Subject: Harvester head for our excavator conversions

We convert tracked excavators into forestry machines for thinning contractors, and we need a single-grip harvester head for them. It must grip a standing tree, fell it, strip the branches, measure length and diameter, mark two timber grades in colour and cut to length. We would take 60 a year.

Most stems are about 350 mm thick, and the largest butts are 500 mm. The head must handle a 700 kg tree held near its balance point. We want the stem to run at 4.5 m/s or more with 15 kN of pull, through hardwood branches up to 80 mm. The head has to follow the tree down through at least 110 degrees and turn through at least 270 degrees.

The booms suit a head of the 960 kg class. Everything from our adapter plate down may weigh 1,200 kg at most. Fully open, the head may be 1.7 m wide, or it won't pass between the trees that stay.

Our adapter plate has six M16 bolts, in two columns 172 mm apart and three rows 87 mm apart. The machine gives 250 l/min at 280 bar, a return, a drain, two separate lines for turning the head, and 24 V at 15 A.

It works in snow, mud and slash, so the electrics must be IP67. Wearing parts should be changeable in the forest with hand tools. When the driver hits the stop button, the head must stay at the angle it has. Pieces of a broken saw must not fly at the cab.

We can pay about 50,000 euros a head. How you make it, and with whom, is up to you.

# The design

**What a running stem does to the head**

Holding 700 kg is the mild case. At 5 m/s the same tree carries 0.5 x 700 x 5² = 8.8 kJ, and a thick branch stops part of that on one knife. I take 35 kN on an upper knife for an 80 mm hardwood branch, and 20 kN, the whole feed force at 280 bar, on the lower one. The other cases are the tree's weight on the tilt, full pressure in every cylinder, and 1,065 + 700 kg on the boom.

**Two driven rollers, with the motors inside**

The stem lies on a fixed bed, and two driven rollers press on its sides. Four rollers would grip better, but a second pair of motors weighs 2 x 45 = 90 kg. Of the 1,200 kg that leaves 45 kg, and two more roller shells alone take 37 kg of it.

Each roller is 460 mm over its studs. A 565 cm³ wheel motor gives 2,020 Nm at 250 bar, so the pair pulls 2 x 2,020 / 0.23 = 17.6 kN. At 208 rpm the studs run at 5.0 m/s and the motors take 2 x 0.565 x 208 = 235 l/min, just inside the supply.

Most of each motor's front lies inside its roller, whose middle is then only 25 mm in front of the motor's bearings. A roller in front of the motor's nose would overhang them by at least 148 + 95 - 75 = 168 mm. On a 350 mm stem the 63 mm arm cylinder at 160 bar turns each arm with 49.9 kN x 88 mm = 4.4 kNm. The roller's face closes by about 280 mm per radian of that swing, so it grips with 4.4 / 0.28 = 16 kN.

Each roller must pull 8.8 kN, more than half its own grip. A plain steel face would slip on wet bark, so the rollers have studs that bite. At 40 rows a head, or 2,400 a year, a forging die for a five-stud strip is worth having.

**Keeping the rollers square to the stem**

The arms swing 75 degrees. A roller fixed to its arm would turn as far, and meet a thin stem with its edge. Each motor therefore hangs in a cradle on a second pin, steered by two toe links from the frame. A floating bar crosses between the arms, so that one cylinder closes both alike. Arms and cradles are welded from laser-cut S355 plate, with turned bosses and, in each arm, an upright tube.

**Knives that meet a branch at speed**

Two upper knives close round the stem against a fixed one. A 50 mm cylinder at 170 bar pushes their rear levers apart: 33.4 kN x 61 mm = 2.0 kNm on each when open. A tie bar keeps them together, and a sensor on the cylinder reads the diameter.

The 35 kN acts 344 mm from the pivot. Each hub is therefore 270 mm long, which puts its bushes 240 mm apart: 35 x 344 / 240 = 50 kN on each, or 50,000 / (40 x 40) = 31 MPa. These knives curve, carry ribs and have levers at several heights, so they are sand-cast in 42CrMo4 and hardened along the edge. The lower knife is simpler, and is welded from rolled and cut 450 HB plate on an S355 hub.

**A frame that needs no patterns**

A cast frame would need large patterns and a large boring mill for 60 pieces a year. The price rules that out. The frame is mostly laser-cut plate of 8 to 15 mm, much of it located by tabs in slots. Side plates and top plate, which meet the slash, and the bed's wear strip are 450 HB wear steel, and the tilt cheeks are S690; the rest is S355. Shouldered bosses seat on the decks and are line-reamed after welding. Picked shims take up the remaining scatter at the pivots.

**A 500 mm cut without overspeeding the chain**

A disc saw must reach past the stem from its hub, so for 500 mm it would be over a metre across. A 750 mm bar swings in from one side instead, and reaches across 650 mm.

I keep 0.404 inch chain below 40 m/s. A regulator holds the 19 cm³ saw motor to 180 l/min, which is 9,470 rpm, and twelve teeth make that 39 m/s. Steel skirts of 8 mm stand round the saw box behind and at the side, and a catcher stands beside the sprocket. The rear skirt has no openings, since they would lie level with the chain and face the machine.

**Tilting and hanging**

The tilt pins lie 50 mm from the roller line along the stem, so a balanced tree that lies level has little lever. Upright it hangs 560 mm in front of them: 700 x 9.81 x 0.56 = 3.8 kNm. Two 63 mm cylinders at 250 bar give 2 x 77.9 kN x 47.5 mm = 7.4 kNm there. The remaining 3.6 kNm carries the head, unless its centre of mass lies as far forward as the bed. Tilted down, the cylinders' lever is 37 mm, which gives 5.8 kNm.

Above the fork hang a bought 2.5 kNm rotator and a cast swing link on 45 mm pins, with friction discs to calm the swing. A rotary oil joint would let the head turn endlessly, but at 250 l/min it is costly and one more thing to leak. Hoses in a loop allow 150 degrees each way.

**Oil, leads and the stop button**

One drilled steel block under the hood holds eight four-way valves. Pressure, return, drain and supply lead run in one wrap to the boom tip, and each feed motor has three hoses in a loop. The knives and arms have reducing valves, so they follow the stem at a set force. Two valves that shut without current keep the tilt cylinders from being pushed in or drawn out. The control board sits in a milled aluminium case with a gasket and three keyed IP67 sockets.

A toothed wheel, pressed on by a spring and a small cylinder, measures length. Two tanks on the fork feed dye to nozzles on the lower knife.

**Putting it together, and keeping it going**

All cut edges are broken first. Weldments are reamed and painted, then bushed, and the frame gets its wear strip and edge guards. The measuring unit goes in first, then the saw, lower knife, arms, cradles, rollers and upper knives. The fork, valve block, tanks and hood follow, and the head is hung on the boom last. There a shim of 0.5 to 1.5 mm goes behind each upper friction disc, to suit the welded boom tip.

The long pivot pins are held by a keeper and two bolts, and have a thread for a puller. The bar comes off with two screws. An M16 screw locks the head upright for service.

**Check against the brief**

Release waits for the points left open below, and for a fatigue check of the tilt cheeks' welds, which the model that follows doesn't have yet.

- Stem of 500 mm: met; the narrowest opening is 580 mm, between the rollers.
- Tree of 700 kg near its balance point: the tilt gives 7.4 kNm upright against the tree's 3.8. Whether the head itself takes less than the other 3.6 must be worked out from its centre of mass; the tilt cheeks' strength is to be tested.
- Speed: 5.0 m/s before motor leakage, which may take a tenth. For 15 kN the motors need 15 / 17.6 x 250 = 213 bar; whether valves and hoses lose less than the other 67 bar at 235 l/min isn't worked out yet, and must be before release.
- Pull: the motors give 17.6 kN; the studs' grip is to be tested.
- Branches of 80 mm: to be tested, since the 35 kN is my assumption.
- Tilt: met, 125 degrees. Turning: 300 degrees, with the hose loops to be tested.
- Mass: met by estimate, 960 kg for the head and 1,065 kg in all.
- Width: met, 1,540 mm over the guards.
- Adapter: met, six 17.5 mm holes, in two columns 172 mm apart and three rows 87 mm apart. Oil supply: met, as the feed, its largest user, takes 235 of 250 l/min. Electrics: met, 175 + 24 = 199 W of the 360 W available, the 24 W being the second holding valve's.
- IP67: to be tested.
- Broken saw: missed in part. With the head's back to the machine the rear skirt covers the chain, which runs 150 mm above the head's foot, from 8 to 257 mm; whether 8 mm of S355 stops a piece of chain is to be tested. The front and near side stay open for stem and bar, and can still throw pieces at a cab that they face. The manual must forbid sawing that way, but that stops no piece, so this stays open. Either your cab windows must withstand chain shot, which we have yet to ask you, or the saw must be locked out in those positions, for which the model has no angle sensor.
- Measuring and marking: provided; accuracy to be tested.
- Stop button: met for the tree's weight on the tilt. The turn is held only if the machine's own valve shuts the rotator's two lines, which you would have to confirm. Beyond about 95 degrees of tilt a tree hangs past the pins and would draw the rods out if only the piston sides were shut, so the rod sides have a holding valve too, with an output of its own on the board. At 125 degrees the tree pulls with 700 x 9.81 x 0.28 = 1.9 kNm. Shut in at up to 280 bar, the rod sides hold 2 x 58.8 kN x 37 mm = 4.4 kNm, which leaves over 2 kNm for the head itself, whose pull at that angle is still to be calculated.
- Hand-tool service: met for bar, chain, bolted knife and the wear strip, which four M8 screws hold with sunk heads; pressed bushes need a puller. Met for the studs only with a spare roller, since their strips are welded on. We supply spare rollers, which swap whole by eight M16 screws each. With shell, disc, ring and studs a roller weighs 18 + 10 + 5 + 13 = 46 kg, so it takes two people to lift.
- Price: not costed; quotes have to be set against the 50,000 euros before release. The plate frame, the single cylinders for paired arms and knives, and the hose-limited rotator serve it.

Weak spots remain. In S355 the tilt cheeks would have a thin margin, because the fork's bearing overhangs them. They carry head and tree, but with the cylinders' eyes 1 mm inside them and the fork's bushes 0.5 mm outside, thicker plate has no room. They are cut from S690, which has nearly twice the yield strength, but their welds gain nothing from it in fatigue, and the stress in these still has to be worked out. The wear strip on the bed is 450 HB, as plain S355 would wear sooner, and will still need renewing. Raw cut edges cut hands and can chafe a hose until it bursts, so all are broken before painting. Rubber guards line the hose windows that have room for them. At the other edges, as in the lower shelf and the saw roof, the hoses wear woven nylon sleeves, which must be looked at in service and renewed.

design.py (build123d, millimetres) builds the pieces and their assembly, and ends with product, the parts list, where each made piece names the folder of its shop programs. Its other words: bodies: what moves as one, the first standing still; joins: how the copies of a body hold; joints: a tree, each at 0 in the pose drawn; stops: copies that meet at the end of a range; loops: pins that close a linkage; couples: gears, screws, belts and cables; springs: their two ends; cables: drawn only; order: each copy with the way it comes from, and how far; show: about six seconds of the product at work; stands: false if it is held, hung or bolted down; mounted: what a wall, door or bench holds; part_of: the larger machine; yearly: how many are made in a year; spec: the ratings, loads, sizes and flows of such a product; drives: what moves each axis; tools: tool points with their payload. Part 1 of 5:

FILE: design.py
"""Single-grip harvester head, 960 kg class: upright and fully open, on the tip of its boom.

x runs back from the bed on which the stem lies, z up along the stem; the lower knife is on the near side, -y.
"""
import math
from contextlib import contextmanager

from build123d import *


# ---------------------------------------------------------------- sizes

PLATE, WALL, WEB, SKIN = 15, 10, 8, 3  # plate thicknesses
WELD_GAP = 0.4  # a cut hole is this much wider than the boss welded into it
PLAY, WIDE_PLAY, AXLE_PLAY = 0.06, 0.12, 0.02  # come off the pins, off the large greased pins of tilt and swing (d9), and off the axles that carry ball bearings
END_PLAY = 0.5
BUSH_GRIP, BEARING_GRIP = 0.04, 0.02  # interference of a bush (s6) and of a bearing's seat (N7)
CLEAR = {3: 3.4, 4: 4.5, 5: 5.5, 6: 6.6, 8: 9, 10: 11, 12: 13.5, 16: 17.5, 20: 22}  # ISO 273, medium
PITCH = {3: 0.5, 4: 0.7, 5: 0.8, 6: 1, 8: 1.25, 10: 1.5, 12: 1.75, 14: 1.5, 16: 2, 18: 1.5, 20: 2.5, 22: 1.5, 27: 2, 33: 2}  # 14, 18 and from 22: ISO 6149 ports
SENSOR_PITCH = 1
WEDGE = {10: (10.7, 16.6, 2.5), 12: (13, 19.5, 2.5), 16: (17, 25.4, 3.4)}  # wedge-lock washers, DIN 25201: bore, outside, thickness
WIDE_WASHER = (10.5, 30, 2.5)  # ISO 7093

# Pivots
PIN, CRANK_PIN, BIG_PIN, TILT_PIN, SWING_PIN = 25, 30, 40, 50, 45
EYES = {PIN: 30, CRANK_PIN: 34, BIG_PIN: 44}  # the seats of the links' bushes, ISO 4379
BOSS_D, BOSS_L, SEAT = 65, 50, 50  # SEAT takes a flanged bush, ISO 4379 40 x 50
SHOULDER_D, FOOT_SHOULDER, FOOT_BOSS_L = 75, 10, 40  # a frame boss seats on its deck with a shoulder
SHIM, AXLE_SHIM = 3, 1.5  # nominal; each is picked from 0.5 to 6 to suit the welded frame
COLLAR = 5  # a bush's flange
STANDOFF = COLLAR + END_PLAY
FLAG_REACH, FLAG_T = 55, 10
SWING_HEAD, SWING_FLATS = 10, 46
GREASE_D, TILT_GREASE, SWING_GREASE = 4, 20, 44  # the cross holes, from the nipples
HEAD_RIM, HEAD_T, TAIL = 4.5, 6, 7  # headed pins
HEX_FLATS, HEX_T = 32, 10  # the heads of the pins that take a nut
TIGHT, TIGHT_L = 0.04, 8  # under its head a pin is this much over size, so that it stands still in its lug
CLIPS = {PIN: (23.9, 1.3), CRANK_PIN: (28.6, 1.6), BIG_PIN: (37.5, 1.85)}  # the grooves for circlips DIN 471

# Frame: the underside of each deck, and the planes of its upright plates
FLOOR_T, ROOF_Z, LOW_Z, HIGH_Z, TOP_Z = 8, 257, 410, 936, 1280
BRIDGE_Z = 809
STRIP_SCREWS, STRIP_SINK = (640, 720, 790, 880), 2  # heights of the wear strip's screws, the last one in the post, and how deep their heads lie
GUSSET, GUSSET_X = (155, 90), (214, 228)  # under the lower shelf and on the upper one
ROOF_RIB_AT, BRACE_X, THROAT_X = 3, 334, 298
BED, SPINE_Y, SIDE_Y, BULK_X = 8, 64, 220, 320
SPINE_REAR, DOUBLER_T = 190, 4
LEDGE_X, LEDGE_Z, LEDGE_W, LEDGE_BOLT = (234, BULK_X), 608, 52, (300, 110)
FOOT_GUSSET_X, FOOT_GUSSET = 420, (50, 45)
SHELF_BOLTS = {LOW_Z: [(16, -298)], HIGH_Z: [(19, -280), (81, -290), (208, -292)]}
# Tabs that stand in slots of the plate that they are welded to
TAB, FOOT_TAB, SPINE_TABS, BULK_TAB, GUSSET_TAB, BRACE_TAB = 8, (45, 95), ((158, 184), (200, 240)), (175, 205), (30, 60), (60, 110)
POST_W, POST_D = 70, 40
DECK_REAR = 365
STEM_R = 335  # the recess for a 650 stem
SKIRT_T, SKIRT_R = 8, 18
REAR_SKIRT = [(335, -337), (405, -337), (522, -236), (522, 236), (345, 424)]
END_SKIRT = [(341, 428), (58, 607), (-166, 607), (-240, 492)]
GUIDE_LINE = ((BED + 2, SPINE_Y + WALL), (-104, 266))

# Upper knives
KNIFE = (75, -225)
KNIFE_Z, KNIFE_L, KNIFE_HUB = HIGH_Z + PLATE + FOOT_SHOULDER + SHIM + STANDOFF, 270, 68
KNIFE_SWING = 87
BLADE_R, BLADE_T, BLADE_CENTRE, BLADE_SPAN = 330, 18, (-372, 189), (233, 314)
BEVEL, EDGE_FALL, EDGE_LAND = 55, 2.5, 3  # the edge falls toward the tip
KNIFE_LEVER, KNIFE_LEVER_AT, TIE_AT = 88, 46, 192
LUG_Z = (1060, 1150)  # middles of the two lugs
BLADE_Z = {-1: (1118, 1150, 1230), 1: (986, 1020, 1090)}  # near and far blade: lower edge, rib, and cutting edge at mid length
RIB_REACH = (14, 19, 24, 29, 33, 36, 38)  # from tip to root
HUB_BORE, SEAT_L, GUSSET_SPAN = 44, 38, (292, 322)
DRAFT, CAST_R = 1.2, 3
TIE_Z, TIE_T, TIE_SEAT = 1032, 20, 109.5  # TIE_SEAT: from the tie pin's head to its shoulder
NIPPLE_Z, NIPPLE_AT = 1112, -70
FIXED_R, FIXED_SPAN, FIXED_H = 290, 48, 100  # a stem of 580 lies in it and on the bed
FIXED_BOLTS = [(48, -60), (48, 60), (-18, -190), (-18, 190)]

# Lower knife
LOW_KNIFE = (45, -255)
LOW_HUB_Z, LOW_HUB_L, LOW_HUB_D = 285.5, 84, 70
LOW_SWING = 80
LOW_T, LOW_H, LOW_CENTRE, LOW_SPAN = 12, 112, (-343, 203), (238, 312)
LOW_LEVER, LOW_LEVER_AT, LOW_ANCHOR = 90, 26, (222, 183)
NOZZLE_AT, NOZZLE_PITCH, JET_PITCH = 250, 90, 36

# Roller arms, cradles and rollers, on the near side
ARM, CRADLE = (170, -350), (-76, -393)
ARM_Z = (456, HIGH_Z + PLATE - 2 * BOSS_L - STANDOFF)  # undersides of the lower and upper beam
FLANGE_IN = 4  # the inner flange of each beam stands back from its bosses
ARM_SWING, ARM_TUBE, ARM_WALL, ARM_NIPPLES, ARM_WEB_AT = 75, 65, 10, (555, 772), 184  # shut, the rollers stand 33 apart
ARM_LEVER, ARM_LEVER_AT, ARM_LUG_Z = 90, 33, 565
FLOAT_LEVER, FLOAT_AT, FLOAT_FRONT_AT = 72, 49, 208
LINK_CRADLE, LINK_FRAME = (-114, -462), (80, -390)  # the link that toes the roller in
ROLLER_Y, ROLLER_Z, ROLLER_REAR = -520, 705, -165
ROLLER_D, ROLLER_W, SHELL_D, SHELL_T, DISC_T = 460, 190, 400, 10, 15
RING_BORE, RING_T, RING_IN = 270, 12, 3  # stiffens the shell's rear edge
STUD_ROWS, STUDS, STUD_PITCH, STUD_FIRST, STUD_D, STUD_BASE = 20, 5, 38, -80, 27, 6
MOTOR_X, MOTOR_SPIGOT, MOTOR_CIRCLE, MOTOR_BOLTS = -160, 180, 220, 8
HUB_REACH, HUB_PILOT, HUB_CIRCLE, HUB_BOLTS = 173, 92, 140, 8
EAR_Z, EAR_TOP, EAR_R = (546, BRIDGE_Z), BRIDGE_Z + PLATE, 40
GUARD_X, GUARD_R, GUARD_T, GUARD_W, GUARD_HALF = -150, 250, 8, 210, 47
GUARD_HOLE, GUARD_ROW, GUARD_COLUMNS, GUARD_STAGGER = 63, 27.5, (61, 144), 17
GUARD_ARM_X, GUARD_BOLTS = -100, [(-123, -575), (-123, -650)]

# Measuring wheel and middle roller
MEASURE, WHEEL, MEASURE_LEVER, MEASURE_ANCHOR = (77, 626), (60, 508), (150, 590), (283, 738)
WHEEL_D, WHEEL_TEETH, WHEEL_T, WHEEL_CIRCLE, FORK_GAP = 160, 30, 6, 79, 48
MEASURE_SWING, STRUT_STROKE, SPACER = 16, 21, 8
WHEEL_SENSOR = (WHEEL[0] + 13, WHEEL[1] + 53)
SPRING_D, SPRING_WIRE, SPRING_FREE, SPRING_FITTED, SPRING_SEAT = 60, 7, 135, 110, 52
MIDDLE, MIDDLE_MODULE, MIDDLE_TEETH, MIDDLE_W, MIDDLE_SEAT = (62, 338), 6, 20, 120, (52 - BEARING_GRIP) / 2
MIDDLE_SHOULDER = SPINE_Y - AXLE_SHIM - SPACER - 15

# Saw
SAW, SAW_PARKED, SAW_SWING, BAR_Z = (-80, 420), -63, 100, 150
SAW_SPIGOT, SAW_NOSE, SAW_CIRCLE, SAW_TOP, SAW_FOOT, HOLDER_Z = 90, 66, 104, 287, 193, 198.5
SAW_LEVER, SAW_LEVER_AT, SAW_ANCHOR = 100, 30, (300, 330)
SPROCKET_R, NOSE_R, BAR_TAIL, BAR_L, BAR_T = 39, 32, 65, 750, 6  # 12 teeth for 0.404 inch chain
NOSE_X = BAR_TAIL + BAR_L - NOSE_R
HOLDER_R = 152  # a stem of 650 on the bed leaves 161 round the saw's axis
BAR_BOLTS, PAD_SCREWS, PAD_SINK = (96, 130), [(x, y) for x in (84, 134) for y in (-21, 21)], 18
TAKE_UP, SLIDE_T = 20, 6  # the bar is drawn right out, as in a worn chain; a new one runs 9 further in, and the rest lets it off the sprocket
HOME_LAG, CATCHER = 4, (10, 478)  # the home switch loses the lever's pin within 3 degrees
COVER_H, COVER_X = 158, (-160, 90)
COVER_BOLTS = [(x, SAW[1] + y) for x in (-125, 55) for y in (-108, 108)]

# Tilt fork; u runs back and v up in the fork
TILT, CRANK, FORK_LEAN, TILT_SWING = (385, 655), (452, 590), 16, 125
TILT_ANCHOR, TILT_PLANE, CHEEK_Y, FORK_Y, FORK_GAP_Y = (55, 611), 291, 312, 337, 248
FORK_OUT = FORK_Y + PLATE
TILT_PIN_L = FORK_OUT + 14 - SIDE_Y
CROWN_V, CROWN_T, CROWN_Y, SHOULDER_V = 840, 12, 150, 736
WEB_U = (-22, 105)
BUFFER, BUFFER_D, BUFFER_L, BUFFER_SQUEEZE = (276, 680), 50, 40, 6  # upright, the buffers are squeezed and the tilt cylinders have 8 of stroke left
PAD_U, PAD_SIZE = WEB_U[0] - BUFFER_L + BUFFER_SQUEEZE, 58
LOCK, LOCK_T, LOCK_Y, LOCK_PARKED = (-41, 690), 20, FORK_Y - 9, (-292, 690)  # a screw through the fork's nose locks the head upright for service; at work it is parked in the rear web
STOP_T, STOP_BLOCK = 20, [(-14, 81.8), (24, 118.4), (24, 150), (-14, 150)]  # meets the tilt cheek at TILT_SWING
ROTATOR_U, ROTATOR_CIRCLE, ROTATOR_PILOT, ROTATOR_D, ROTATOR_H = 42, 173, 60, 245, 275
BOOM_TURN, LINK_LEAN, LINK_L, BOOM_GAP = 24, 12, 240, 100
FRICTION_BORE, FRICTION_D, FRICTION_T = 46, 110, 3  # the upper pin's brake, one disc on each side of the link's eye
SWING_SHIM = 1  # nominal; the one behind each disc is picked from 0.5 to 1.5 to suit the welded boom tip
LINK_W = BOOM_GAP - 2 * (FRICTION_T + SWING_SHIM)
SWING_PIN_L = BOOM_GAP + 2 * PLATE - 2  # ends inside its boss, so that the damper bears on the cheek and draws it onto the discs
BOOM_BOSS, LINK_FORK = 75, BOOM_GAP + 2 * (PLATE - END_PLAY)  # the cap of the lower pin seats on the pin, clear of the fork
STATOR_LUG, BRAKE_T, SLEEVE_L, DISC_SPRING = 72, 5, 30, 4.25  # the lower pin's brake; each disc spring is 6 high when free
BRAKE_GAP, BRAKE_END, BRAKE_PIN_L = STATOR_LUG + 2 * BRAKE_T, 50, LINK_FORK / 2 + STATOR_LUG / 2 + SLEEVE_L + 2 * DISC_SPRING
BRACKET_OFF, BRACKET_WEBS = 48, (78, 135)  # the bracket stands off the boom, with the carrier's hoses between them
HOOP, HOOP_AT, HOOP_D, HOOP_R, HOOP_L = (49, -101), 54, 12, 16, 75  # guards the hose ends
BOOM_TOP, BOOM_END = [(-52, 70), (-22, 208), (405, 189)], 405
TANK_U, TANK_W, TANK_D, TANK_V, BRACKET_T = 38, 104, 76, (160, 545), 6
TANK_BOLTS = [(34, 662), (82, 662), (38, 135)]
# Along and beside the row, the thread, and the way in which the hose end looks
BOOM_PORTS = {"turn left": ((0, 0), 18, -78), "return": ((50, 0), 33, -80), "pressure": ((114, 0), 33, -90), "turn right": ((162, 0), 18, -10), "drain": ((22, 66), 18, -80)}
PORTS_FROM, PORTS_AT, ELBOWS_AT = (78, -76), -36, 40  # the unions stand in a row, and their elbows look up along the boom
BOOM_SOCKET, BOOM_BELLY, BOOM_BAND = (112, 8), [(97, -12), (126, 27), (405, 37)], (76, 44)

# Hood; p runs back from its crease and q up from its seam
HOOD, HOOD_LEAN, HOOD_TAPER = (546, 748), 7, 15
HOOD_TOP = [(-99, 546), (-20, 546), (40, 502), (91, 427), (138, 227), (188, 170), (214, 2)]
HOOD_BOTTOM = [(214.6, -2), (230, -100), (230, -210), (12, -412), (-88, -425)]
HOOD_BOLTS = [(-78, 500), (-45, 110), (-30, -50), (-176, -388)]
STRAP_P, STRAP_Q = 180, 22
HOSE_WAY, GUIDE_R, GUIDE_Y = 76, 125, 72  # half the width of the hoses' way out, and their guide
BAIL_BOLT, BAIL_LEAN = (80, 55), 25

# Under the hood
BLOCK_Z, BLOCK_L, BLOCK_D, BLOCK_LOW, BLOCK_TOP = 810, 380, 160, -70, 90  # heights are from the valves' axes, x from the block's foot
VALVES = {"knives": (-154, 22), "lower knife": (-114, 22), "tilt": (-73, 22), "feed": (-24, 33),
          "measuring": (23, 22), "arms": (63, 22), "saw": (109, 33), "saw swing": (155, 22)}  # y, thread
SET_BAR = {"knives": 170, "lower knife": 120, "measuring": 50, "arms": 160, "saw swing": 50}  # these have a reducing valve; the others get the full pressure
SET_FLOW = {"feed": 235, "saw": 180, "tilt": 45, "saw swing": 6.5}  # l/min: these have a flow regulator in their inlet; the others a load check valve
SHOCKED = ("knives", "lower knife", "arms")  # these have a shock valve on both work ports
FLOATING = ("tilt", "saw")  # at rest these valves open both work ports to the tank; the others shut them
# Port mouths, ISO 6149-1, for fittings and cartridges alike: the O-ring's cone and its depth, the spot face, and the stud's length
PORTS = {14: (15.8, 2.4, 25, 11), 18: (19.8, 2.4, 29, 14), 22: (23.8, 2.4, 34, 15), 27: (29.4, 3.1, 40, 18.5), 33: (35.4, 3.1, 49, 18.5)}
SPOT, CONE = 1, 15
# Stepped cavities: the bore, its depth, and the depth of the cartridge's seal in it
FOUR_WAY = {22: [(19, 54, 51), (17.5, 82, 80), (16, 130, 106)], 33: [(28, 54, 51), (26.5, 82, 80), (25, 130, 106)]}
THREE_WAY, TWO_WAY = [(19, 36, 33), (17.5, 60, 57)], {d: steps[:1] for d, steps in FOUR_WAY.items()}
PORT_X, INLET_X, INLET_Z, SHOCK_Z = (68, 124), 92, 46, -36
GALLERIES = {"pressure": (125, 54, 27), "tank": (38, -18, 27), "relief": (75, 65, 22)}  # x, height, thread of the plugs at both ends
MAINS, MAIN_PORT, ACCUMULATOR_Y = {"pressure": 86, "tank": -51}, 33, -97  # y of the ports on top of their galleries
RELIEF_Z, RELIEF_D, RELIEF_PLUG = 62, 9, 14  # a plugged hole from the foot leads the relief gallery into the tank port
BLOCK_BOLTS = [(y, z) for y in (-130, 130) for z in (-53, 33)]
DRAIN = (-172, 596)
MODULE, CASE_L, CASE_W, CASE_H, BOARD_L, BOARD_W, BOARD_Z = (105, 985), 210, 120, 40, 170, 96, 12
CASE_WALL, CASE_END, LID_T = 6, 17, 5
SOCKETS, SOCKET_D, SOCKET_PITCH, SOCKET_Z, PLUG_L = {"supply": (-58, 6), "sensor": (-20, 16), "valve": (42, 24)}, 20, 1.5, 22, 62  # x, poles
HEADER_Y, HEADER_DEPTH, POLE_PITCH, PEG_BACK, PEG_IN = 30, 8.92, 3, 4.6, 2.15  # Molex Micro-Fit 3.0 headers: their mouths, and from there to the pins and the pegs
REBATE, REBATE_H, GASKET_T = 4, 2, 3  # the lid seats on the case and squeezes the foam by a third
BOARD_HOLES = [(x * (BOARD_L / 2 - 4), y) for x in (-1, 0, 1) for y in (-6, 28)]
CARRIER_X, OIL_Z, OIL_W, OIL_D = 518, (455, 635), 260, 150
OIL_PUMP = (-70, 26)
FILLER_Y, FILLER_Z, FILLER_RISE, FILLER_L, FILLER_WAY = 40, 600, 15, 100, 80  # the filler pipe reaches out through the hood's back
# Ways for hoses and leads that have an edge guard: two corners and their radius
SIDE_WAY, LEAD_WAY, KNIFE_WAY, STRUT_WAY = (254, 281, 356, 394, 14), (-185, 975, -105, 1040, 20), (-196, 622, -110, 706, 20), (-52, 615, 52, 730, 20)
BRIDGE_WAY, SHELF_WAY = (140, -45, 280, 45, 40), (125, -140, 275, 140, 50)
OIL_WAY, GROMMET = (140, 175), 40
OIL_BOLTS = [(y, z) for y in (-152, 152) for z in (550, 620)]


def polar(r, angle, about=(0, 0)):
    return about[0] + r * math.cos(math.radians(angle)), about[1] + r * math.sin(math.radians(angle))


def heading(a, b):
    return math.degrees(math.atan2(b[1] - a[1], b[0] - a[0]))


def far(p):
    return (p[0], -p[1], *p[2:])


def both_sides(half):
    """A symmetric outline from its near half, front to back."""
    return [*half, *(far(p) for p in half[::-1] if p[1])]


def ring_of(d, count, first=0):
    return [polar(d / 2, first + k * 360 / count) for k in range(count)]


def in_hood(p, q):
    return polar(q, HOOD_LEAN + 90, polar(p, HOOD_LEAN, HOOD))


def in_fork(u, v):
    return polar(v, FORK_LEAN + 90, polar(u, FORK_LEAN, TILT))


def hood_y(p):
    """Half the width inside the hood."""
    return SIDE_Y + WALL - max(p, 0) * math.tan(math.radians(HOOD_TAPER))


ARM_AT, ARM_L = heading(ARM, CRADLE), math.dist(ARM, CRADLE)
KNIFE_EYE, TIE_EYE = polar(KNIFE_LEVER, KNIFE_LEVER_AT, KNIFE), polar(KNIFE_LEVER, TIE_AT, KNIFE)
ARM_EYE, FLOAT_EYE, FLOAT_FRONT = polar(ARM_LEVER, ARM_LEVER_AT, ARM), polar(FLOAT_LEVER, FLOAT_AT, ARM), polar(FLOAT_LEVER, FLOAT_FRONT_AT, ARM)
LOW_EYE = polar(LOW_LEVER, LOW_LEVER_AT, LOW_KNIFE)
SAW_EYE = polar(SAW_LEVER, SAW_PARKED + SAW_LEVER_AT, SAW)
HOME = polar(SAW_LEVER, SAW_PARKED + SAW_LEVER_AT + HOME_LAG, SAW)
FLAG_AT = {"knife": 0, "arm": 160, "cradle": ARM_AT + 180, "far bar": ARM_WEB_AT, "lower knife": 75, "tilt": 90, "measuring": 39}

GRIPS = {"link": PLATE + 2 * (WALL + END_PLAY), "floating bar": BOSS_L - FLANGE_IN, "arm cylinder": ARM_LUG_Z + PLATE - ARM_Z[0], "tilt cylinder": CHEEK_Y + PLATE - SIDE_Y,
         "lower cylinder": LOW_HUB_L, "saw lever": PLATE + 31, "saw anchor": BOSS_L + 31, "wheel lever": FORK_GAP + 2 * WALL, "wheel anchor": 2 * (SPINE_Y + WALL)}

# Cylinders: bore, rod, pin to pin as drawn, the same when shut, where the barrel begins and ends, the eyes' width, where the ports stand, stroke
RAMS = {"Tilt": (63, 36, math.dist(in_fork(*TILT_ANCHOR), CRANK), 515, 44, 330, 40, 300, 185),
        "Knife": (50, 32, -2 * KNIFE_EYE[1], 322, 22, 293, 73, 215, 244),
        "Arm": (63, 36, -2 * ARM_EYE[1], 597, 100, 470, 92, 415, 224),
        "Lower knife": (50, 28, math.dist(LOW_ANCHOR, LOW_EYE), 408, 40, 290, 52, 215, 120),
        "Saw": (32, 20, math.dist(SAW_ANCHOR, SAW_EYE), 296, 30, 236, 30, 70, 155)}
PIN_OF = {"Tilt": CRANK_PIN, "tilt cylinder": CRANK_PIN, "link": CRANK_PIN, "floating bar": BIG_PIN}  # all other cylinders and headed pins have PIN
STRUT_L = math.dist(MEASURE_ANCHOR, MEASURE_LEVER)
KNIFE_PIN_L, ARM_PIN_L, LOW_PIN_L = (BOSS_L + hub + 2 * STANDOFF + SHIM + foot for hub, foot in ((KNIFE_L, FOOT_BOSS_L), (ARM_Z[1] + BOSS_L - ARM_Z[0], BOSS_L), (LOW_HUB_L, FOOT_BOSS_L)))
MEASURE_PIN_L = 2 * (SPINE_Y + WALL + DOUBLER_T)


# ---------------------------------------------------------------- sketches and features that many pieces share

class Outline(BaseSketchObject):
    """A closed outline through corners (x, y), or (x, y, radius) where they are rounded."""

    def __init__(self, corners, mode=Mode.ADD):
        spots, edges = [], []
        for before, here, after in zip([corners[-1], *corners], corners, [*corners[1:], corners[0]]):
            p, radius = Vector(here[:2]), here[2] if len(here) > 2 else 0
            a, b = (Vector(before[:2]) - p).normalized(), (Vector(after[:2]) - p).normalized()
            half = math.radians(a.get_angle(b)) / 2
            back = radius / math.tan(half)
            spots.append((p + a * back, p + (a + b).normalized() * radius * (1 / math.sin(half) - 1), p + b * back) if radius else (p,))
        for here, after in zip(spots, [*spots[1:], spots[0]]):
            edges += [Edge.make_three_point_arc(*here)] if len(here) > 1 else []
            edges += [Edge.make_line(here[-1], after[0])] if (here[-1] - after[0]).length > 1e-5 else []
        face = Face(Wire(edges))
        super().__init__(face if face.normal_at().Z > 0 else -face, mode=mode)


class Lobes(BaseSketchObject):
    """The outline of a belt laid anticlockwise round circles (x, y, radius)."""

    def __init__(self, *circles, mode=Mode.ADD):
        pairs = list(zip(circles, [*circles[1:], circles[0]]))
        out = [heading(a, b) - math.degrees(math.acos((a[2] - b[2]) / math.dist(a[:2], b[:2]))) for a, b in pairs]
        edges = []
        for (a, b), start, end in zip(pairs, [out[-1], *out], out):
            edges += [Edge.make_three_point_arc(*(polar(a[2], start + (end - start) % 360 * k / 2, a) for k in range(3))), Edge.make_line(polar(a[2], end, a), polar(b[2], end, b))]
        super().__init__(Face(Wire(edges)), mode=mode)


class Holes(BaseSketchObject):
    def __init__(self, d, *centres):
        super().__init__(Compound([Face(Wire.make_circle(d / 2, Plane((*c[:2], 0)))) for c in centres]), mode=Mode.SUBTRACT)


class Window(Outline):
    def __init__(self, x0, y0, x1, y1, radius=0, mode=Mode.SUBTRACT):
        super().__init__([(x0, y0, radius), (x1, y0, radius), (x1, y1, radius), (x0, y1, radius)], mode=mode)


class Slot(Window):
    """Takes a tab that fills the rectangle from (x0, y0) to (x1, y1)."""

    def __init__(self, x0, y0, x1, y1):
        gap = 0.3
        super().__init__(min(x0, x1) - gap, min(y0, y1) - gap, max(x0, x1) + gap, max(y0, y1) + gap)


class Turned(BasePartObject):
    """A profile (radius, z) revolved about z."""

    def __init__(self, profile, mode=Mode.ADD):
        super().__init__(Solid.revolve(Face(Wire.make_polygon([(r, 0, z) for r, z in profile])), 360, Axis.Z), mode=mode)


class Rod(BasePartObject):
    """A cylinder from one point to another."""

    def __init__(self, d, start, end, mode=Mode.ADD):
        way = Vector(end) - Vector(start)
        super().__init__(Solid.make_cylinder(d / 2, way.length, Plane(start, z_dir=way)), mode=mode)


class Block(BasePartObject):
    def __init__(self, low, high, mode=Mode.ADD):
        super().__init__(Solid.make_box(*(b - a for a, b in zip(low, high)), Plane(low)), mode=mode)


class Tapped(BasePartObject):
    """A blind thread, with its core hole three pitches deeper."""

    def __init__(self, d, depth, at, way):
        core, floor = (d - PITCH[d]) / 2, depth + 3 * PITCH[d]
        profile = [(0, 0), (d / 2, 0), (d / 2, depth), (core, depth), (core, floor), (0, floor + 0.6 * core)]
        hole = Solid.revolve(Face(Wire.make_polygon([(r, 0, z) for r, z in profile])), 360, Axis.Z)
        super().__init__(hole.transform_shape(Plane(at, z_dir=way).reverse_transform), mode=Mode.SUBTRACT)


class Drafted(BasePartObject):
    """A flat shape that is widest at the height mid, and leans in from there to z0 and to z1."""

    def __init__(self, shape, z0, mid, z1, draft):
        face = Pos(0, 0, mid) * shape.faces()[0]
        halves = [Solid.extrude_taper(face, (0, 0, abs(z - mid)), draft) for z in (z0, z1)]
        super().__init__(halves[0].mirror(Plane.XY.offset(mid)).fuse(halves[1]))


class Bent(BasePartObject):
    """Sheet of thickness t on the left of a path of stations (x, y, z0, z1), bent to the inner radius r at each corner."""

    def __init__(self, stations, t, r):
        points = [Vector(s[:2]) for s in stations]
        ways = [(b - a).normalized() for a, b in zip(points, points[1:])]
        turns = [0, *(math.atan2(a.cross(b).Z, a.dot(b)) for a, b in zip(ways, ways[1:])), 0]
        backs = [(r + t * (turn > 0)) * math.tan(abs(turn) / 2) if abs(turn) > 1e-6 else 0 for turn in turns]
        solids = []
        for k, way in enumerate(ways):
            left = Vector(-way.Y, way.X)
            a, b = points[k] + way * backs[k], points[k + 1] - way * backs[k + 1]
            a0, a1, b0, b1 = (p + Vector(0, 0, z) for p, s in ((a, stations[k]), (b, stations[k + 1])) for z in s[2:])
            solids.append(Solid.extrude(Face(Wire.make_polygon([a0, b0, b1, a1])), left * t))
            if backs[k + 1]:
                turn = turns[k + 1]
                axis = Axis(b + left * (r + t if turn > 0 else -r), (0, 0, turn))
                solids.append(Solid.revolve(Face(Wire.make_polygon([b0, b0 + left * t, b1 + left * t, b1])), abs(math.degrees(turn)), axis))
        super().__init__(solids[0].fuse(*solids[1:]).clean())


def bush_profile(outside, bore, length, edge=1):
    r, b = outside / 2, bore / 2
    return [(b + edge, 0), (r - edge, 0), (r, edge), (r, length - edge), (r - edge, length), (b + edge, length), (b, length - edge), (b, edge)]


def boss(outside, bore, length, edge=1):
    with BuildPart() as part:
        Turned(bush_profile(outside, bore, length, edge))
    return part.part


def shouldered_boss(shoulder, length=BOSS_L):
    """A pin's boss, with its shoulder at the top."""
    b, r, rim, seat = BIG_PIN / 2, BOSS_D / 2, SHOULDER_D / 2, length - shoulder
    with BuildPart() as part:
        Turned([(b + 1, 0), (r - 1, 0), (r, 1), (r, seat), (rim, seat), (rim, length - 1), (rim - 1, length), (b + 1, length), (b, length - 1), (b, 1)])
    return part.part


def flag_hole(at, name, side=-1):
    x, y = polar(FLAG_REACH, FLAG_AT[name], at)
    return x, y if side < 0 else -y


# ---------------------------------------------------------------- main frame

def make_saw_roof():
    with BuildPart() as part:
        with BuildSketch():
            Outline([(-14, -100), (-14, -345, 50), (410, -345, 40), (530, -240, 20), (530, 240, 20), (351, 431, 20), (60, 615, 30), (-170, 615, 30), (-252, 490, 20), (-195, 290)])
            Holes(2 * STEM_R, (BED - STEM_R, 0))
            Holes(BOSS_D + WELD_GAP, LOW_KNIFE)
            Holes(130 + WELD_GAP, SAW)
            Holes(50 + WELD_GAP, SAW_ANCHOR)
            Window(330, -170, 490, 60, 40)
            Window(300, 90, 440, 190, 30)
            Holes(GROMMET, OIL_WAY)
            Holes(18, HOME)
            Holes(CLEAR[12], CATCHER)
            Holes(10, *COVER_BOLTS)
            Holes(44, LOW_ANCHOR, LOW_EYE)  # for circlip pliers and a drift
            for s in (-1, 1):
                Slot(FOOT_TAB[0], s * SPINE_Y, FOOT_TAB[1], s * (SPINE_Y + WALL))
        extrude(amount=WALL)
    return part.part


def make_rear_skirt():
    with BuildPart() as part:
        Bent([(*p, 0, ROOF_Z - FLOOR_T) for p in REAR_SKIRT], SKIRT_T, SKIRT_R)  # unbroken, as it faces the machine
    return part.part


def make_end_skirt():  # the chain shot guard
    with BuildPart() as part:
        Bent([(*p, 0, ROOF_Z - FLOOR_T) for p in END_SKIRT], SKIRT_T, SKIRT_R)
    return part.part


def make_saw_floor():
    with BuildPart() as part:
        with BuildSketch():
            Outline([(320, -345, 10), (410, -345, 40), (530, -240, 20), (530, 240, 20), (351, 431, 20), (60, 615, 30), (-170, 615, 30), (-255, 485, 10),
                     (-200, 465, 10), (-140, 555, 30), (45, 555, 30), (318, 385, 30), (470, 218, 30), (470, -212, 30), (385, -290, 30), (320, -290, 10)])
        extrude(amount=FLOOR_T)
    return part.part


def make_foot_web():
    with BuildPart() as part:
        with BuildSketch():
            Outline([(BED, ROOF_Z + WALL), (125, ROOF_Z + WALL), (125, LOW_Z), (BED, LOW_Z)])
            Window(FOOT_TAB[0], ROOF_Z + WALL - TAB, FOOT_TAB[1], LOW_Z, mode=Mode.ADD)
            Holes(PIN, MIDDLE)
        extrude(amount=WALL)
    return part.part


def make_stem_guide():
    with BuildPart() as part:
        with BuildSketch():
            Window(0, 0, round(math.dist(*GUIDE_LINE)), LOW_Z - ROOF_Z - WALL, mode=Mode.ADD)
        extrude(amount=WEB)
    return part.part


def make_lower_shelf():
    ear = [(100, -CHEEK_Y - PLATE, 40), (134, -402, 40), (224, -402, 25), (256, -CHEEK_Y - PLATE)]
    with BuildPart() as part:
        with BuildSketch():
            Outline([(BED, -SPINE_Y), (BED, -170, 60), (-12, -235, 60), (-6, -315, 30), *ear, (DECK_REAR, -CHEEK_Y - PLATE), (DECK_REAR, CHEEK_Y + PLATE), *map(far, ear[::-1]),
                     (-70, CHEEK_Y + PLATE, 30), (-116, 272, 15), (BED, SPINE_Y), (140, SPINE_Y, 10), (140, -SPINE_Y, 10)])
            Holes(BOSS_D + WELD_GAP, ARM, far(ARM), LOW_KNIFE)
            Holes(44, LOW_ANCHOR)
            Holes(36, LOW_EYE)
            Window(225, -150, 300, 120, 30)
            Holes(10, flag_hole(LOW_KNIFE, "lower knife"), *SHELF_BOLTS[LOW_Z])
            for s in (-1, 1):
                Slot(SPINE_TABS[0][0], s * SPINE_Y, SPINE_TABS[0][1], s * (SPINE_Y + WALL))
                Slot(BULK_X, s * BULK_TAB[0], BULK_X + WALL, s * BULK_TAB[1])
        extrude(amount=PLATE)
    return part.part


def make_spine_plate():
    foot = LOW_Z + PLATE
    with BuildPart() as part:
        with BuildSketch():
            Outline([(BED, foot), (SPINE_REAR, foot), (SPINE_REAR, 598, 35), (BULK_X, 598), (BULK_X, BRIDGE_Z), (BED, BRIDGE_Z)])
            Window(SPINE_TABS[0][0], foot - TAB, SPINE_TABS[0][1], foot, mode=Mode.ADD)
            Window(SPINE_TABS[1][0], BRIDGE_Z, SPINE_TABS[1][1], BRIDGE_Z + TAB, mode=Mode.ADD)
            Window(245, 640, 281, 696, 10)
            Holes(PIN, MEASURE, MEASURE_ANCHOR)
            Holes(38, MEASURE_LEVER)
            Holes(10, flag_hole(MEASURE, "measuring"))
        extrude(amount=WALL)
    return part.part


def make_spine_doubler():
    with BuildPart() as part:
        with BuildSketch():
            Outline([(BED + 6, 770, 4), (BED + 6, 510, 4), (80, 510, 6), (78, 572, 60), (106, 620, 60), (136, 655, 20), (132, 700, 60), (120, 770, 6)])
            Holes(PIN + 1, MEASURE)
            Holes(CLEAR[10], flag_hole(MEASURE, "measuring"))
        extrude(amount=DOUBLER_T)
    return part.part


def make_spine_ledge():
    with BuildPart() as part:
        with BuildSketch():
            Outline([(LEDGE_X[0], -SPINE_Y - WALL), (LEDGE_X[0], -SPINE_Y - WALL - 12), (LEDGE_BOLT[0] - 16, -SPINE_Y - WALL - LEDGE_W, 20), (LEDGE_X[1], -SPINE_Y - WALL - LEDGE_W), (LEDGE_X[1], -SPINE_Y - WALL)])
            Holes(10, far(LEDGE_BOLT))
        extrude(amount=WALL)
    return part.part


def make_spine_front():
    with BuildPart() as part:
        with BuildSketch():
            Window(-SPINE_Y, 605, SPINE_Y, BRIDGE_Z, mode=Mode.ADD)
            Holes(8, *((0, z) for z in STRIP_SCREWS[:-1]))
        extrude(amount=WALL)
    return part.part


def make_wear_strip():
    with BuildPart() as part:
        with BuildSketch():
            Outline([(-26, 615, 8), (26, 615, 8), (26, 880, 40), (10, 925, 8), (-10, 925, 8), (-26, 880, 40)])
        extrude(amount=BED)
        with Locations(*((0, z) for z in STRIP_SCREWS)):
            Turned([(0, 0), (8.5, 0), (8.5, STRIP_SINK - 0.5), (CLEAR[8] / 2, STRIP_SINK + 8 - CLEAR[8] / 2), (CLEAR[8] / 2, BED), (0, BED)], Mode.SUBTRACT)
    return part.part


def make_bridge():
    """Caps the spine, and carries the frame ends of both toe links out through the arms' windows, behind the shut cradles."""
    x, y = LINK_FRAME
    with BuildPart() as part:
        with BuildSketch():
            Outline(both_sides([(BED, -SPINE_Y - 6), (118, -SPINE_Y - 6, 14), (118, -152, 60), (68, -222, 100), (x - 28, -330, 150), (x - 30, y - 30, 28), (x + 31, y - 30, 28), (102, -335, 80), (130, -272, 120), (222, -150, 100), (BULK_X, -90)]))
            Window(*BRIDGE_WAY)
            Holes(EYES[CRANK_PIN], LINK_FRAME, far(LINK_FRAME))
            for s in (-1, 1):
                Slot(SPINE_TABS[1][0], s * SPINE_Y, SPINE_TABS[1][1], s * (SPINE_Y + WALL))
        extrude(amount=PLATE)
    return part.part


def make_post():
    with BuildPart() as part:
        with BuildSketch():
            RectangleRounded(POST_D, POST_W, 8)
            RectangleRounded(POST_D - 10, POST_W - 10, 3, mode=Mode.SUBTRACT)
        extrude(amount=TOP_Z - BRIDGE_Z - PLATE)
        z = STRIP_SCREWS[-1] - BRIDGE_Z - PLATE
        Rod(8, (-POST_D, 0, z), (0, 0, z), Mode.SUBTRACT)
    return part.part


def make_upper_shelf():
    with BuildPart() as part:
        with BuildSketch():
            Outline(both_sides([(BED, -130, 80), (-6, -240, 80), (0, -312, 50), (108, -332, 30), (139, -402, 38), (250, -402, 25), (250, -SIDE_Y - WALL, 25), (THROAT_X, -SIDE_Y - WALL), (THROAT_X, -SIDE_Y), (BULK_X, -SIDE_Y)]))
            Window(0, -(POST_W + WELD_GAP) / 2, BED + POST_D, (POST_W + WELD_GAP) / 2)
            Window(*SHELF_WAY)
            Holes(BOSS_D + WELD_GAP, KNIFE, far(KNIFE), ARM, far(ARM))
            Holes(10, flag_hole(ARM, "arm"), flag_hole(ARM, "arm", 1), *both_sides(SHELF_BOLTS[HIGH_Z]))
        extrude(amount=PLATE)
    return part.part


def pad_edge():
    """Where the top plate ends behind each knife, and carries the buffer's pad."""
    return round(in_fork(PAD_U - WALL, 0)[0] - (TOP_Z + PLATE - in_fork(PAD_U - WALL, 0)[1]) * math.tan(math.radians(FORK_LEAN)), 2)


def make_top_plate():
    with BuildPart() as part:
        with BuildSketch():
            Outline(both_sides([(-60, 0), (-110, -200), (-80, -245, 12), (40, -302, 50), (80, -LOCK_Y, 20), (pad_edge(), -LOCK_Y), (pad_edge(), 5 - FORK_GAP_Y), (150, 5 - FORK_GAP_Y, 4), (150, -SIDE_Y - WALL, 6), (378, -SIDE_Y - WALL, 8)]))
            Holes(2 * FIXED_R + 2 * BED, (-FIXED_R, 0))
            Holes(BOSS_D + WELD_GAP, KNIFE, far(KNIFE))
            Holes(44, KNIFE_EYE, far(KNIFE_EYE))
            Holes(CLEAR[16], *FIXED_BOLTS)
            Holes(10, flag_hole(KNIFE, "knife"), flag_hole(KNIFE, "knife", 1))
        extrude(amount=PLATE)
    return part.part


def make_buffer_pad():
    with BuildPart() as part:
        with BuildSketch():
            RectangleRounded(PAD_SIZE, PAD_SIZE, 6)
        extrude(amount=WALL)
    return part.part


def make_lock_lug():
    x, z = in_fork(*LOCK)
    with BuildPart() as part:
        with BuildSketch():
            Outline([(90, TOP_Z + PLATE), (pad_edge(), TOP_Z + PLATE), (pad_edge(), TOP_Z), (x + 22, z - 22, 15), (x + 10, z + 20, 18), (90, z + 4, 6)])
            Holes(16, (x, z))
            Holes(8, (pad_edge(), TOP_Z + PLATE))  # clears the top plate's edge
        extrude(amount=LOCK_T)
    return part.part


def make_bulkhead():
    with BuildPart() as part:
        with BuildSketch():
            Outline([(-SIDE_Y, LOW_Z + PLATE), (-165, LOW_Z + PLATE), (-165, 572, 35), (165, 572, 35), (165, LOW_Z + PLATE), (SIDE_Y, LOW_Z + PLATE), (SIDE_Y, TOP_Z), (-SIDE_Y, TOP_Z)])
            for s in (-1, 1):
                Window(s * BULK_TAB[0], LOW_Z + PLATE - TAB, s * BULK_TAB[1], LOW_Z + PLATE, mode=Mode.ADD)
            for corners in (LEAD_WAY, KNIFE_WAY, STRUT_WAY, (-150, 1068, 150, 1235, 45)):
                Window(*corners)
            Holes(CLEAR[12], *((y, BLOCK_Z + z) for y, z in BLOCK_BOLTS))
            Holes(6, *((MODULE[0] + x, MODULE[1] + y) for x, y in case_corners()))
            Holes(18, DRAIN)
            Holes(28, (MAINS["tank"], BLOCK_Z + RELIEF_Z))
        extrude(amount=WALL)
    return part.part


def make_side_plate():
    shelf, foot = HIGH_Z + PLATE, ROOF_Z + WALL
    with BuildPart() as part:
        with BuildSketch():
            Outline([(196, foot), (520, foot), (450, 315, 30), (465, 430, 60), (540, 530, 40), (540, 760, 100), (500, 1000, 200), (430, 1262, 15), (378, 1262), (378, TOP_Z), (160, TOP_Z),
                     (160, 1262, 12), (222, 1215, 60), (222, 1030, 70), (150, 966, 60), (116, shelf + 8), (116, shelf), (THROAT_X, shelf), (THROAT_X, 820, 100), (BULK_X - 4, 620, 100), (BULK_X - 4, LOW_Z + PLATE),
                     (DECK_REAR, LOW_Z + PLATE), (DECK_REAR, LOW_Z - WELD_GAP), (203, LOW_Z - WELD_GAP)])
            Window(*SIDE_WAY)
            for x, z, rise in zip(GUSSET_X, (LOW_Z, shelf), (-1, 1)):
                Slot(x, z + rise * GUSSET_TAB[0], x + WALL, z + rise * GUSSET_TAB[1])
            Slot(BRACE_X, LOW_Z + PLATE + BRACE_TAB[0], BRACE_X + WALL, LOW_Z + PLATE + BRACE_TAB[1])
            Holes(80 + WELD_GAP, TILT)
            Holes(55 + WELD_GAP, CRANK)
            Holes(10, flag_hole(TILT, "tilt"), *(in_hood(*b) for b in HOOD_BOLTS))
        extrude(amount=WALL)
    return part.part


def make_tilt_cheek():
    with BuildPart() as part:
        with BuildSketch():
            Outline([(255, LOW_Z + PLATE), (DECK_REAR, LOW_Z + PLATE), (402, 490, 150), (500, 570, 34), (440, 700, 48), (332, 700, 48), (336, 450, 22), (255, 438)])
            Holes(TILT_PIN, TILT)
            Holes(CRANK_PIN, CRANK)
        extrude(amount=PLATE)
    return part.part


def make_cheek_web():
    with BuildPart() as part:
        with BuildSketch():
            Window(0, 0, CHEEK_Y - SIDE_Y - WALL, 150, mode=Mode.ADD)
        extrude(amount=WALL)
    return part.part


def make_cheek_brace():
    with BuildPart() as part:
        with BuildSketch():
            Window(0, 0, CHEEK_Y - SIDE_Y - WALL, TILT[1] - LOW_Z - PLATE, mode=Mode.ADD)
            Window(-TAB, BRACE_TAB[0], 0, BRACE_TAB[1], mode=Mode.ADD)
        extrude(amount=WALL)
    return part.part


def make_roof_rib():  # carries the lower knife's boss
    with BuildPart() as part:
        with BuildSketch():
            Outline([(0, 0), (0, -19), (16, -26), (85, -72, 40), (190, -72, 80), (370, -16), (370, 0)])
        extrude(amount=PLATE)
    return part.part


def make_shelf_rib():  # carries an upper knife's lower boss
    front = KNIFE[0] + BOSS_D / 2
    with BuildPart() as part:
        with BuildSketch():
            Outline([(front, HIGH_Z), (front, HIGH_Z - 14), (front + 30, HIGH_Z - 30, 20), (THROAT_X - 50, HIGH_Z - 30, 40), (THROAT_X, HIGH_Z - 60), (THROAT_X, HIGH_Z)])
        extrude(amount=WALL)
    return part.part


def make_shelf_gusset():
    reach, height = GUSSET
    with BuildPart() as part:
        with BuildSketch():
            Outline([(0, 0), (reach, 0), (reach, 12), (12, height), (0, height)])
            Window(-TAB, GUSSET_TAB[0], 0, GUSSET_TAB[1], mode=Mode.ADD)
        extrude(amount=WALL)
    return part.part


def make_foot_gusset():
    reach, height = FOOT_GUSSET
    with BuildPart() as part:
        with BuildSketch():
            Outline([(0, 0), (reach, 0), (reach, 8), (8, height), (0, height)])
        extrude(amount=WALL)
    return part.part


def make_anchor_lug():
    reach = SIDE_Y - LOW_ANCHOR[1]
    with BuildPart() as part:
        with BuildSketch():
            Outline([(-24, reach), (-32, -30, 26), (28, -30, 26), (26, reach)])
            Holes(PIN, (0, 0))
        extrude(amount=PLATE)
    return part.part


def make_tank_carrier():
    with BuildPart() as part:
        with BuildSketch():
            Window(-SIDE_Y, 530, SIDE_Y, 640, mode=Mode.ADD)
            Window(-115, 557, 115, 613, 25)
            Holes(8, *OIL_BOLTS)
        extrude(amount=WALL)
    return part.part


def make_pin_boss():
    return shouldered_boss(BOSS_L - PLATE)


def make_knife_foot_boss():
    return shouldered_boss(FOOT_SHOULDER, FOOT_BOSS_L)


def make_arm_foot_boss():
    return shouldered_boss(ARM_Z[0] - STANDOFF - SHIM - LOW_Z - PLATE)


def make_arm_boss():
    return boss(BOSS_D, BIG_PIN, BOSS_L)


def make_small_boss():
    return boss(50, PIN, BOSS_L)


def make_crank_boss():
    return boss(55, CRANK_PIN, BOSS_L)


def make_tilt_boss():
    return boss(80, TILT_PIN, BOSS_L)


def make_bush_housing():
    return boss(BOSS_D, SEAT, BOSS_L)


# ---------------------------------------------------------------- pins

def flag_pin(d, length, play=PLAY):
    """Ground pin; the thread in its end takes the keeper's bolt, or a puller."""
    r = (d - play) / 2
    with BuildPart() as part:
        Turned([(0, 0), (r - 1, 0), (r, -1), (r, 2 - length), (r - 2, -length), (0, -length)])
        Tapped(12, 22, (0, 0, 0), (0, 0, -1))
    return part.part


def make_knife_pin():
    return flag_pin(BIG_PIN, KNIFE_PIN_L)


def make_arm_pin():
    return flag_pin(BIG_PIN, ARM_PIN_L)


def make_cradle_pin():
    return flag_pin(BIG_PIN, ARM_Z[1] - ARM_Z[0] + BOSS_L)


def make_lower_knife_pin():
    return flag_pin(BIG_PIN, LOW_PIN_L)


def grease_way(end, inward, depth):
    """From a nipple's thread in a pin's end, at the height end, to a cross hole."""
    Rod(6, (0, 0, end), (0, 0, end + inward * 8), Mode.SUBTRACT)
    Rod(6 - PITCH[6], (0, 0, end), (0, 0, end + inward * (depth + 4)), Mode.SUBTRACT)
    Rod(GREASE_D, (-30, 0, end + inward * depth), (30, 0, end + inward * depth), Mode.SUBTRACT)


def make_tilt_pin():
    with BuildPart() as part:
        add(flag_pin(TILT_PIN, TILT_PIN_L, WIDE_PLAY))
        grease_way(-TILT_PIN_L, 1, TILT_GREASE)
    return part.part


def make_measuring_pin():
    return flag_pin(PIN, MEASURE_PIN_L)


def make_far_bar_pin():
    return flag_pin(BIG_PIN, GRIPS["floating bar"])


def make_keeper():
    with BuildPart() as part:
        with BuildSketch():
            Lobes((0, 0, 28), (FLAG_REACH, 0, 15))
            Holes(CLEAR[12], (0, 0))
            Holes(CLEAR[10], (FLAG_REACH, 0))
        extrude(amount=FLAG_T)
    return part.part


def pin_head(shank):
    rim = round(shank) / 2 + HEAD_RIM
    return [(0, HEAD_T), (rim - 1, HEAD_T), (rim, HEAD_T - 1), (rim, 0), (shank / 2, 0)]


def clevis_pin(grip, d=PIN):
    r, (root, width), groove, end = (d - PLAY) / 2, CLIPS[d], grip + END_PLAY, grip + TAIL
    with BuildPart() as part:
        Turned([*pin_head(d + TIGHT), ((d + TIGHT) / 2, -TIGHT_L), (r, -TIGHT_L - 1), (r, -groove), (root / 2, -groove), (root / 2, -groove - width), (r, -groove - width), (r, 1.5 - end), (r - 1.5, -end), (0, -end)])
    return part.part


def thread_end(shoulder, length, play=PLAY):
    """An M20 end below a shoulder, with its relief."""
    r = (PIN - play) / 2
    return [(r, 0.5 - shoulder), (r - 0.5, -shoulder), (8.2, -shoulder), (8.2, -shoulder - 5), (10, -shoulder - 5), (10, 2 - shoulder - length), (8, -shoulder - length), (0, -shoulder - length)]


def nut_pin(shoulder, length=27, play=PLAY):
    with BuildPart() as part:
        Turned([(0, 0), ((PIN - play) / 2, 0), *thread_end(shoulder, length, play)])
        with BuildSketch():
            RegularPolygon(HEX_FLATS / 2, 6, major_radius=False)
        extrude(amount=HEX_T)
    return part.part


def make_link_pin():
    return clevis_pin(GRIPS["link"], CRANK_PIN)


def make_floating_bar_pin():
    return clevis_pin(GRIPS["floating bar"], BIG_PIN)


def make_arm_cylinder_pin():
    return clevis_pin(GRIPS["arm cylinder"])


def make_tilt_cylinder_pin():
    return clevis_pin(GRIPS["tilt cylinder"], CRANK_PIN)

def make_lower_cylinder_pin():
    return clevis_pin(GRIPS["lower cylinder"])


def make_saw_lever_pin():
    return clevis_pin(GRIPS["saw lever"])


def make_saw_anchor_pin():
    return clevis_pin(GRIPS["saw anchor"])


def make_wheel_lever_pin():
    return clevis_pin(GRIPS["wheel lever"])


def make_wheel_anchor_pin():
    return clevis_pin(GRIPS["wheel anchor"])


def make_knife_cylinder_pin():
    return nut_pin(LUG_Z[1] - LUG_Z[0] + PLATE + END_PLAY)


def make_long_cylinder_pin():
    return nut_pin(LUG_Z[1] + PLATE / 2 - TIE_Z + END_PLAY)


def make_wheel_axle():
    return nut_pin(FORK_GAP + 2 * WALL - 1, 28, AXLE_PLAY)


def make_middle_axle():
    return nut_pin(2 * (SPINE_Y + WALL) - 1, 28, AXLE_PLAY)


def make_tie_pin():
    return nut_pin(TIE_SEAT, 26)


def swing_pin_profile(length):
    r = (SWING_PIN - WIDE_PLAY) / 2
    return [(0, SWING_HEAD), (26, SWING_HEAD), (27, SWING_HEAD - 1), (27, 4), (35, 4), (36, 3), (36, 0), (r, 0), (r, 2 - length), (r - 2, -length), (0, -length)]


def swing_pin(length):
    """The flats on its stepped head hold it while its screw is tightened."""
    with BuildPart() as part:
        Turned(swing_pin_profile(length))
        for s in (-1, 1):
            with Locations((s * (SWING_FLATS / 2 + 10), 0, SWING_HEAD)):
                Box(20, 80, 2 * (SWING_HEAD - 4), mode=Mode.SUBTRACT)
        grease_way(SWING_HEAD, -1, SWING_GREASE)
        Tapped(16, 30, (0, 0, -length), (0, 0, 1))
    return part.part


def make_swing_pin():
    return swing_pin(SWING_PIN_L)


def make_brake_pin():
    return swing_pin(BRAKE_PIN_L)


def make_pin_cap():
    with BuildPart() as part:
        with BuildSketch():
            Circle(30)
            Holes(CLEAR[16], (0, 0))
        extrude(amount=FLAG_T)
    return part.part


# ---------------------------------------------------------------- knives

def edge_plane(side):
    """The plane of an upper knife's cutting edge, about the centre of its blade."""
    return Plane((*BLADE_CENTRE, BLADE_Z[side][2] - KNIFE_Z)).rotated((0, -EDGE_FALL, 0))


def radial(centre, angle):
    return Plane((*centre, 0), x_dir=(*polar(1, angle), 0), z_dir=(*polar(1, angle - 90), 0))


def knife_levers(side):
    """Angle and middle height of each lug."""
    return [(KNIFE_LEVER_AT, z - KNIFE_Z) for z in LUG_Z] + [(TIE_AT, LUG_Z[0] - KNIFE_Z)] * (side < 0)


def knife_gusset():
    """Sweeps down from the near blade's lower edge to the tie bar's lug."""
    low, rib, _ = (z - KNIFE_Z for z in BLADE_Z[-1])
    foot, (start, end) = LUG_Z[0] - KNIFE_Z + 2, GUSSET_SPAN
    inner, outer, lean = BLADE_R + 1.5, BLADE_R + BLADE_T + 4, (rib - foot) * math.tan(math.radians(DRAFT))
    with BuildPart() as part:
        with BuildSketch(radial(BLADE_CENTRE, start)):
            Outline([(inner, rib - 3), (inner + lean, foot), (outer - lean, foot), (outer, rib - 3)])
        revolve(axis=Axis((*BLADE_CENTRE, 0), (0, 0, 1)), revolution_arc=end - start)
        with BuildSketch(Plane((*polar(BLADE_R - 30, end, BLADE_CENTRE), 0), x_dir=(*polar(1, end + 90), 0), z_dir=(*polar(1, end), 0))):
            Outline([(-200, low + 12), (-80, low - 6, 80), (-30, foot - 1), (-200, foot - 1)])
        extrude(amount=-60, both=True, mode=Mode.SUBTRACT)
    return part.part
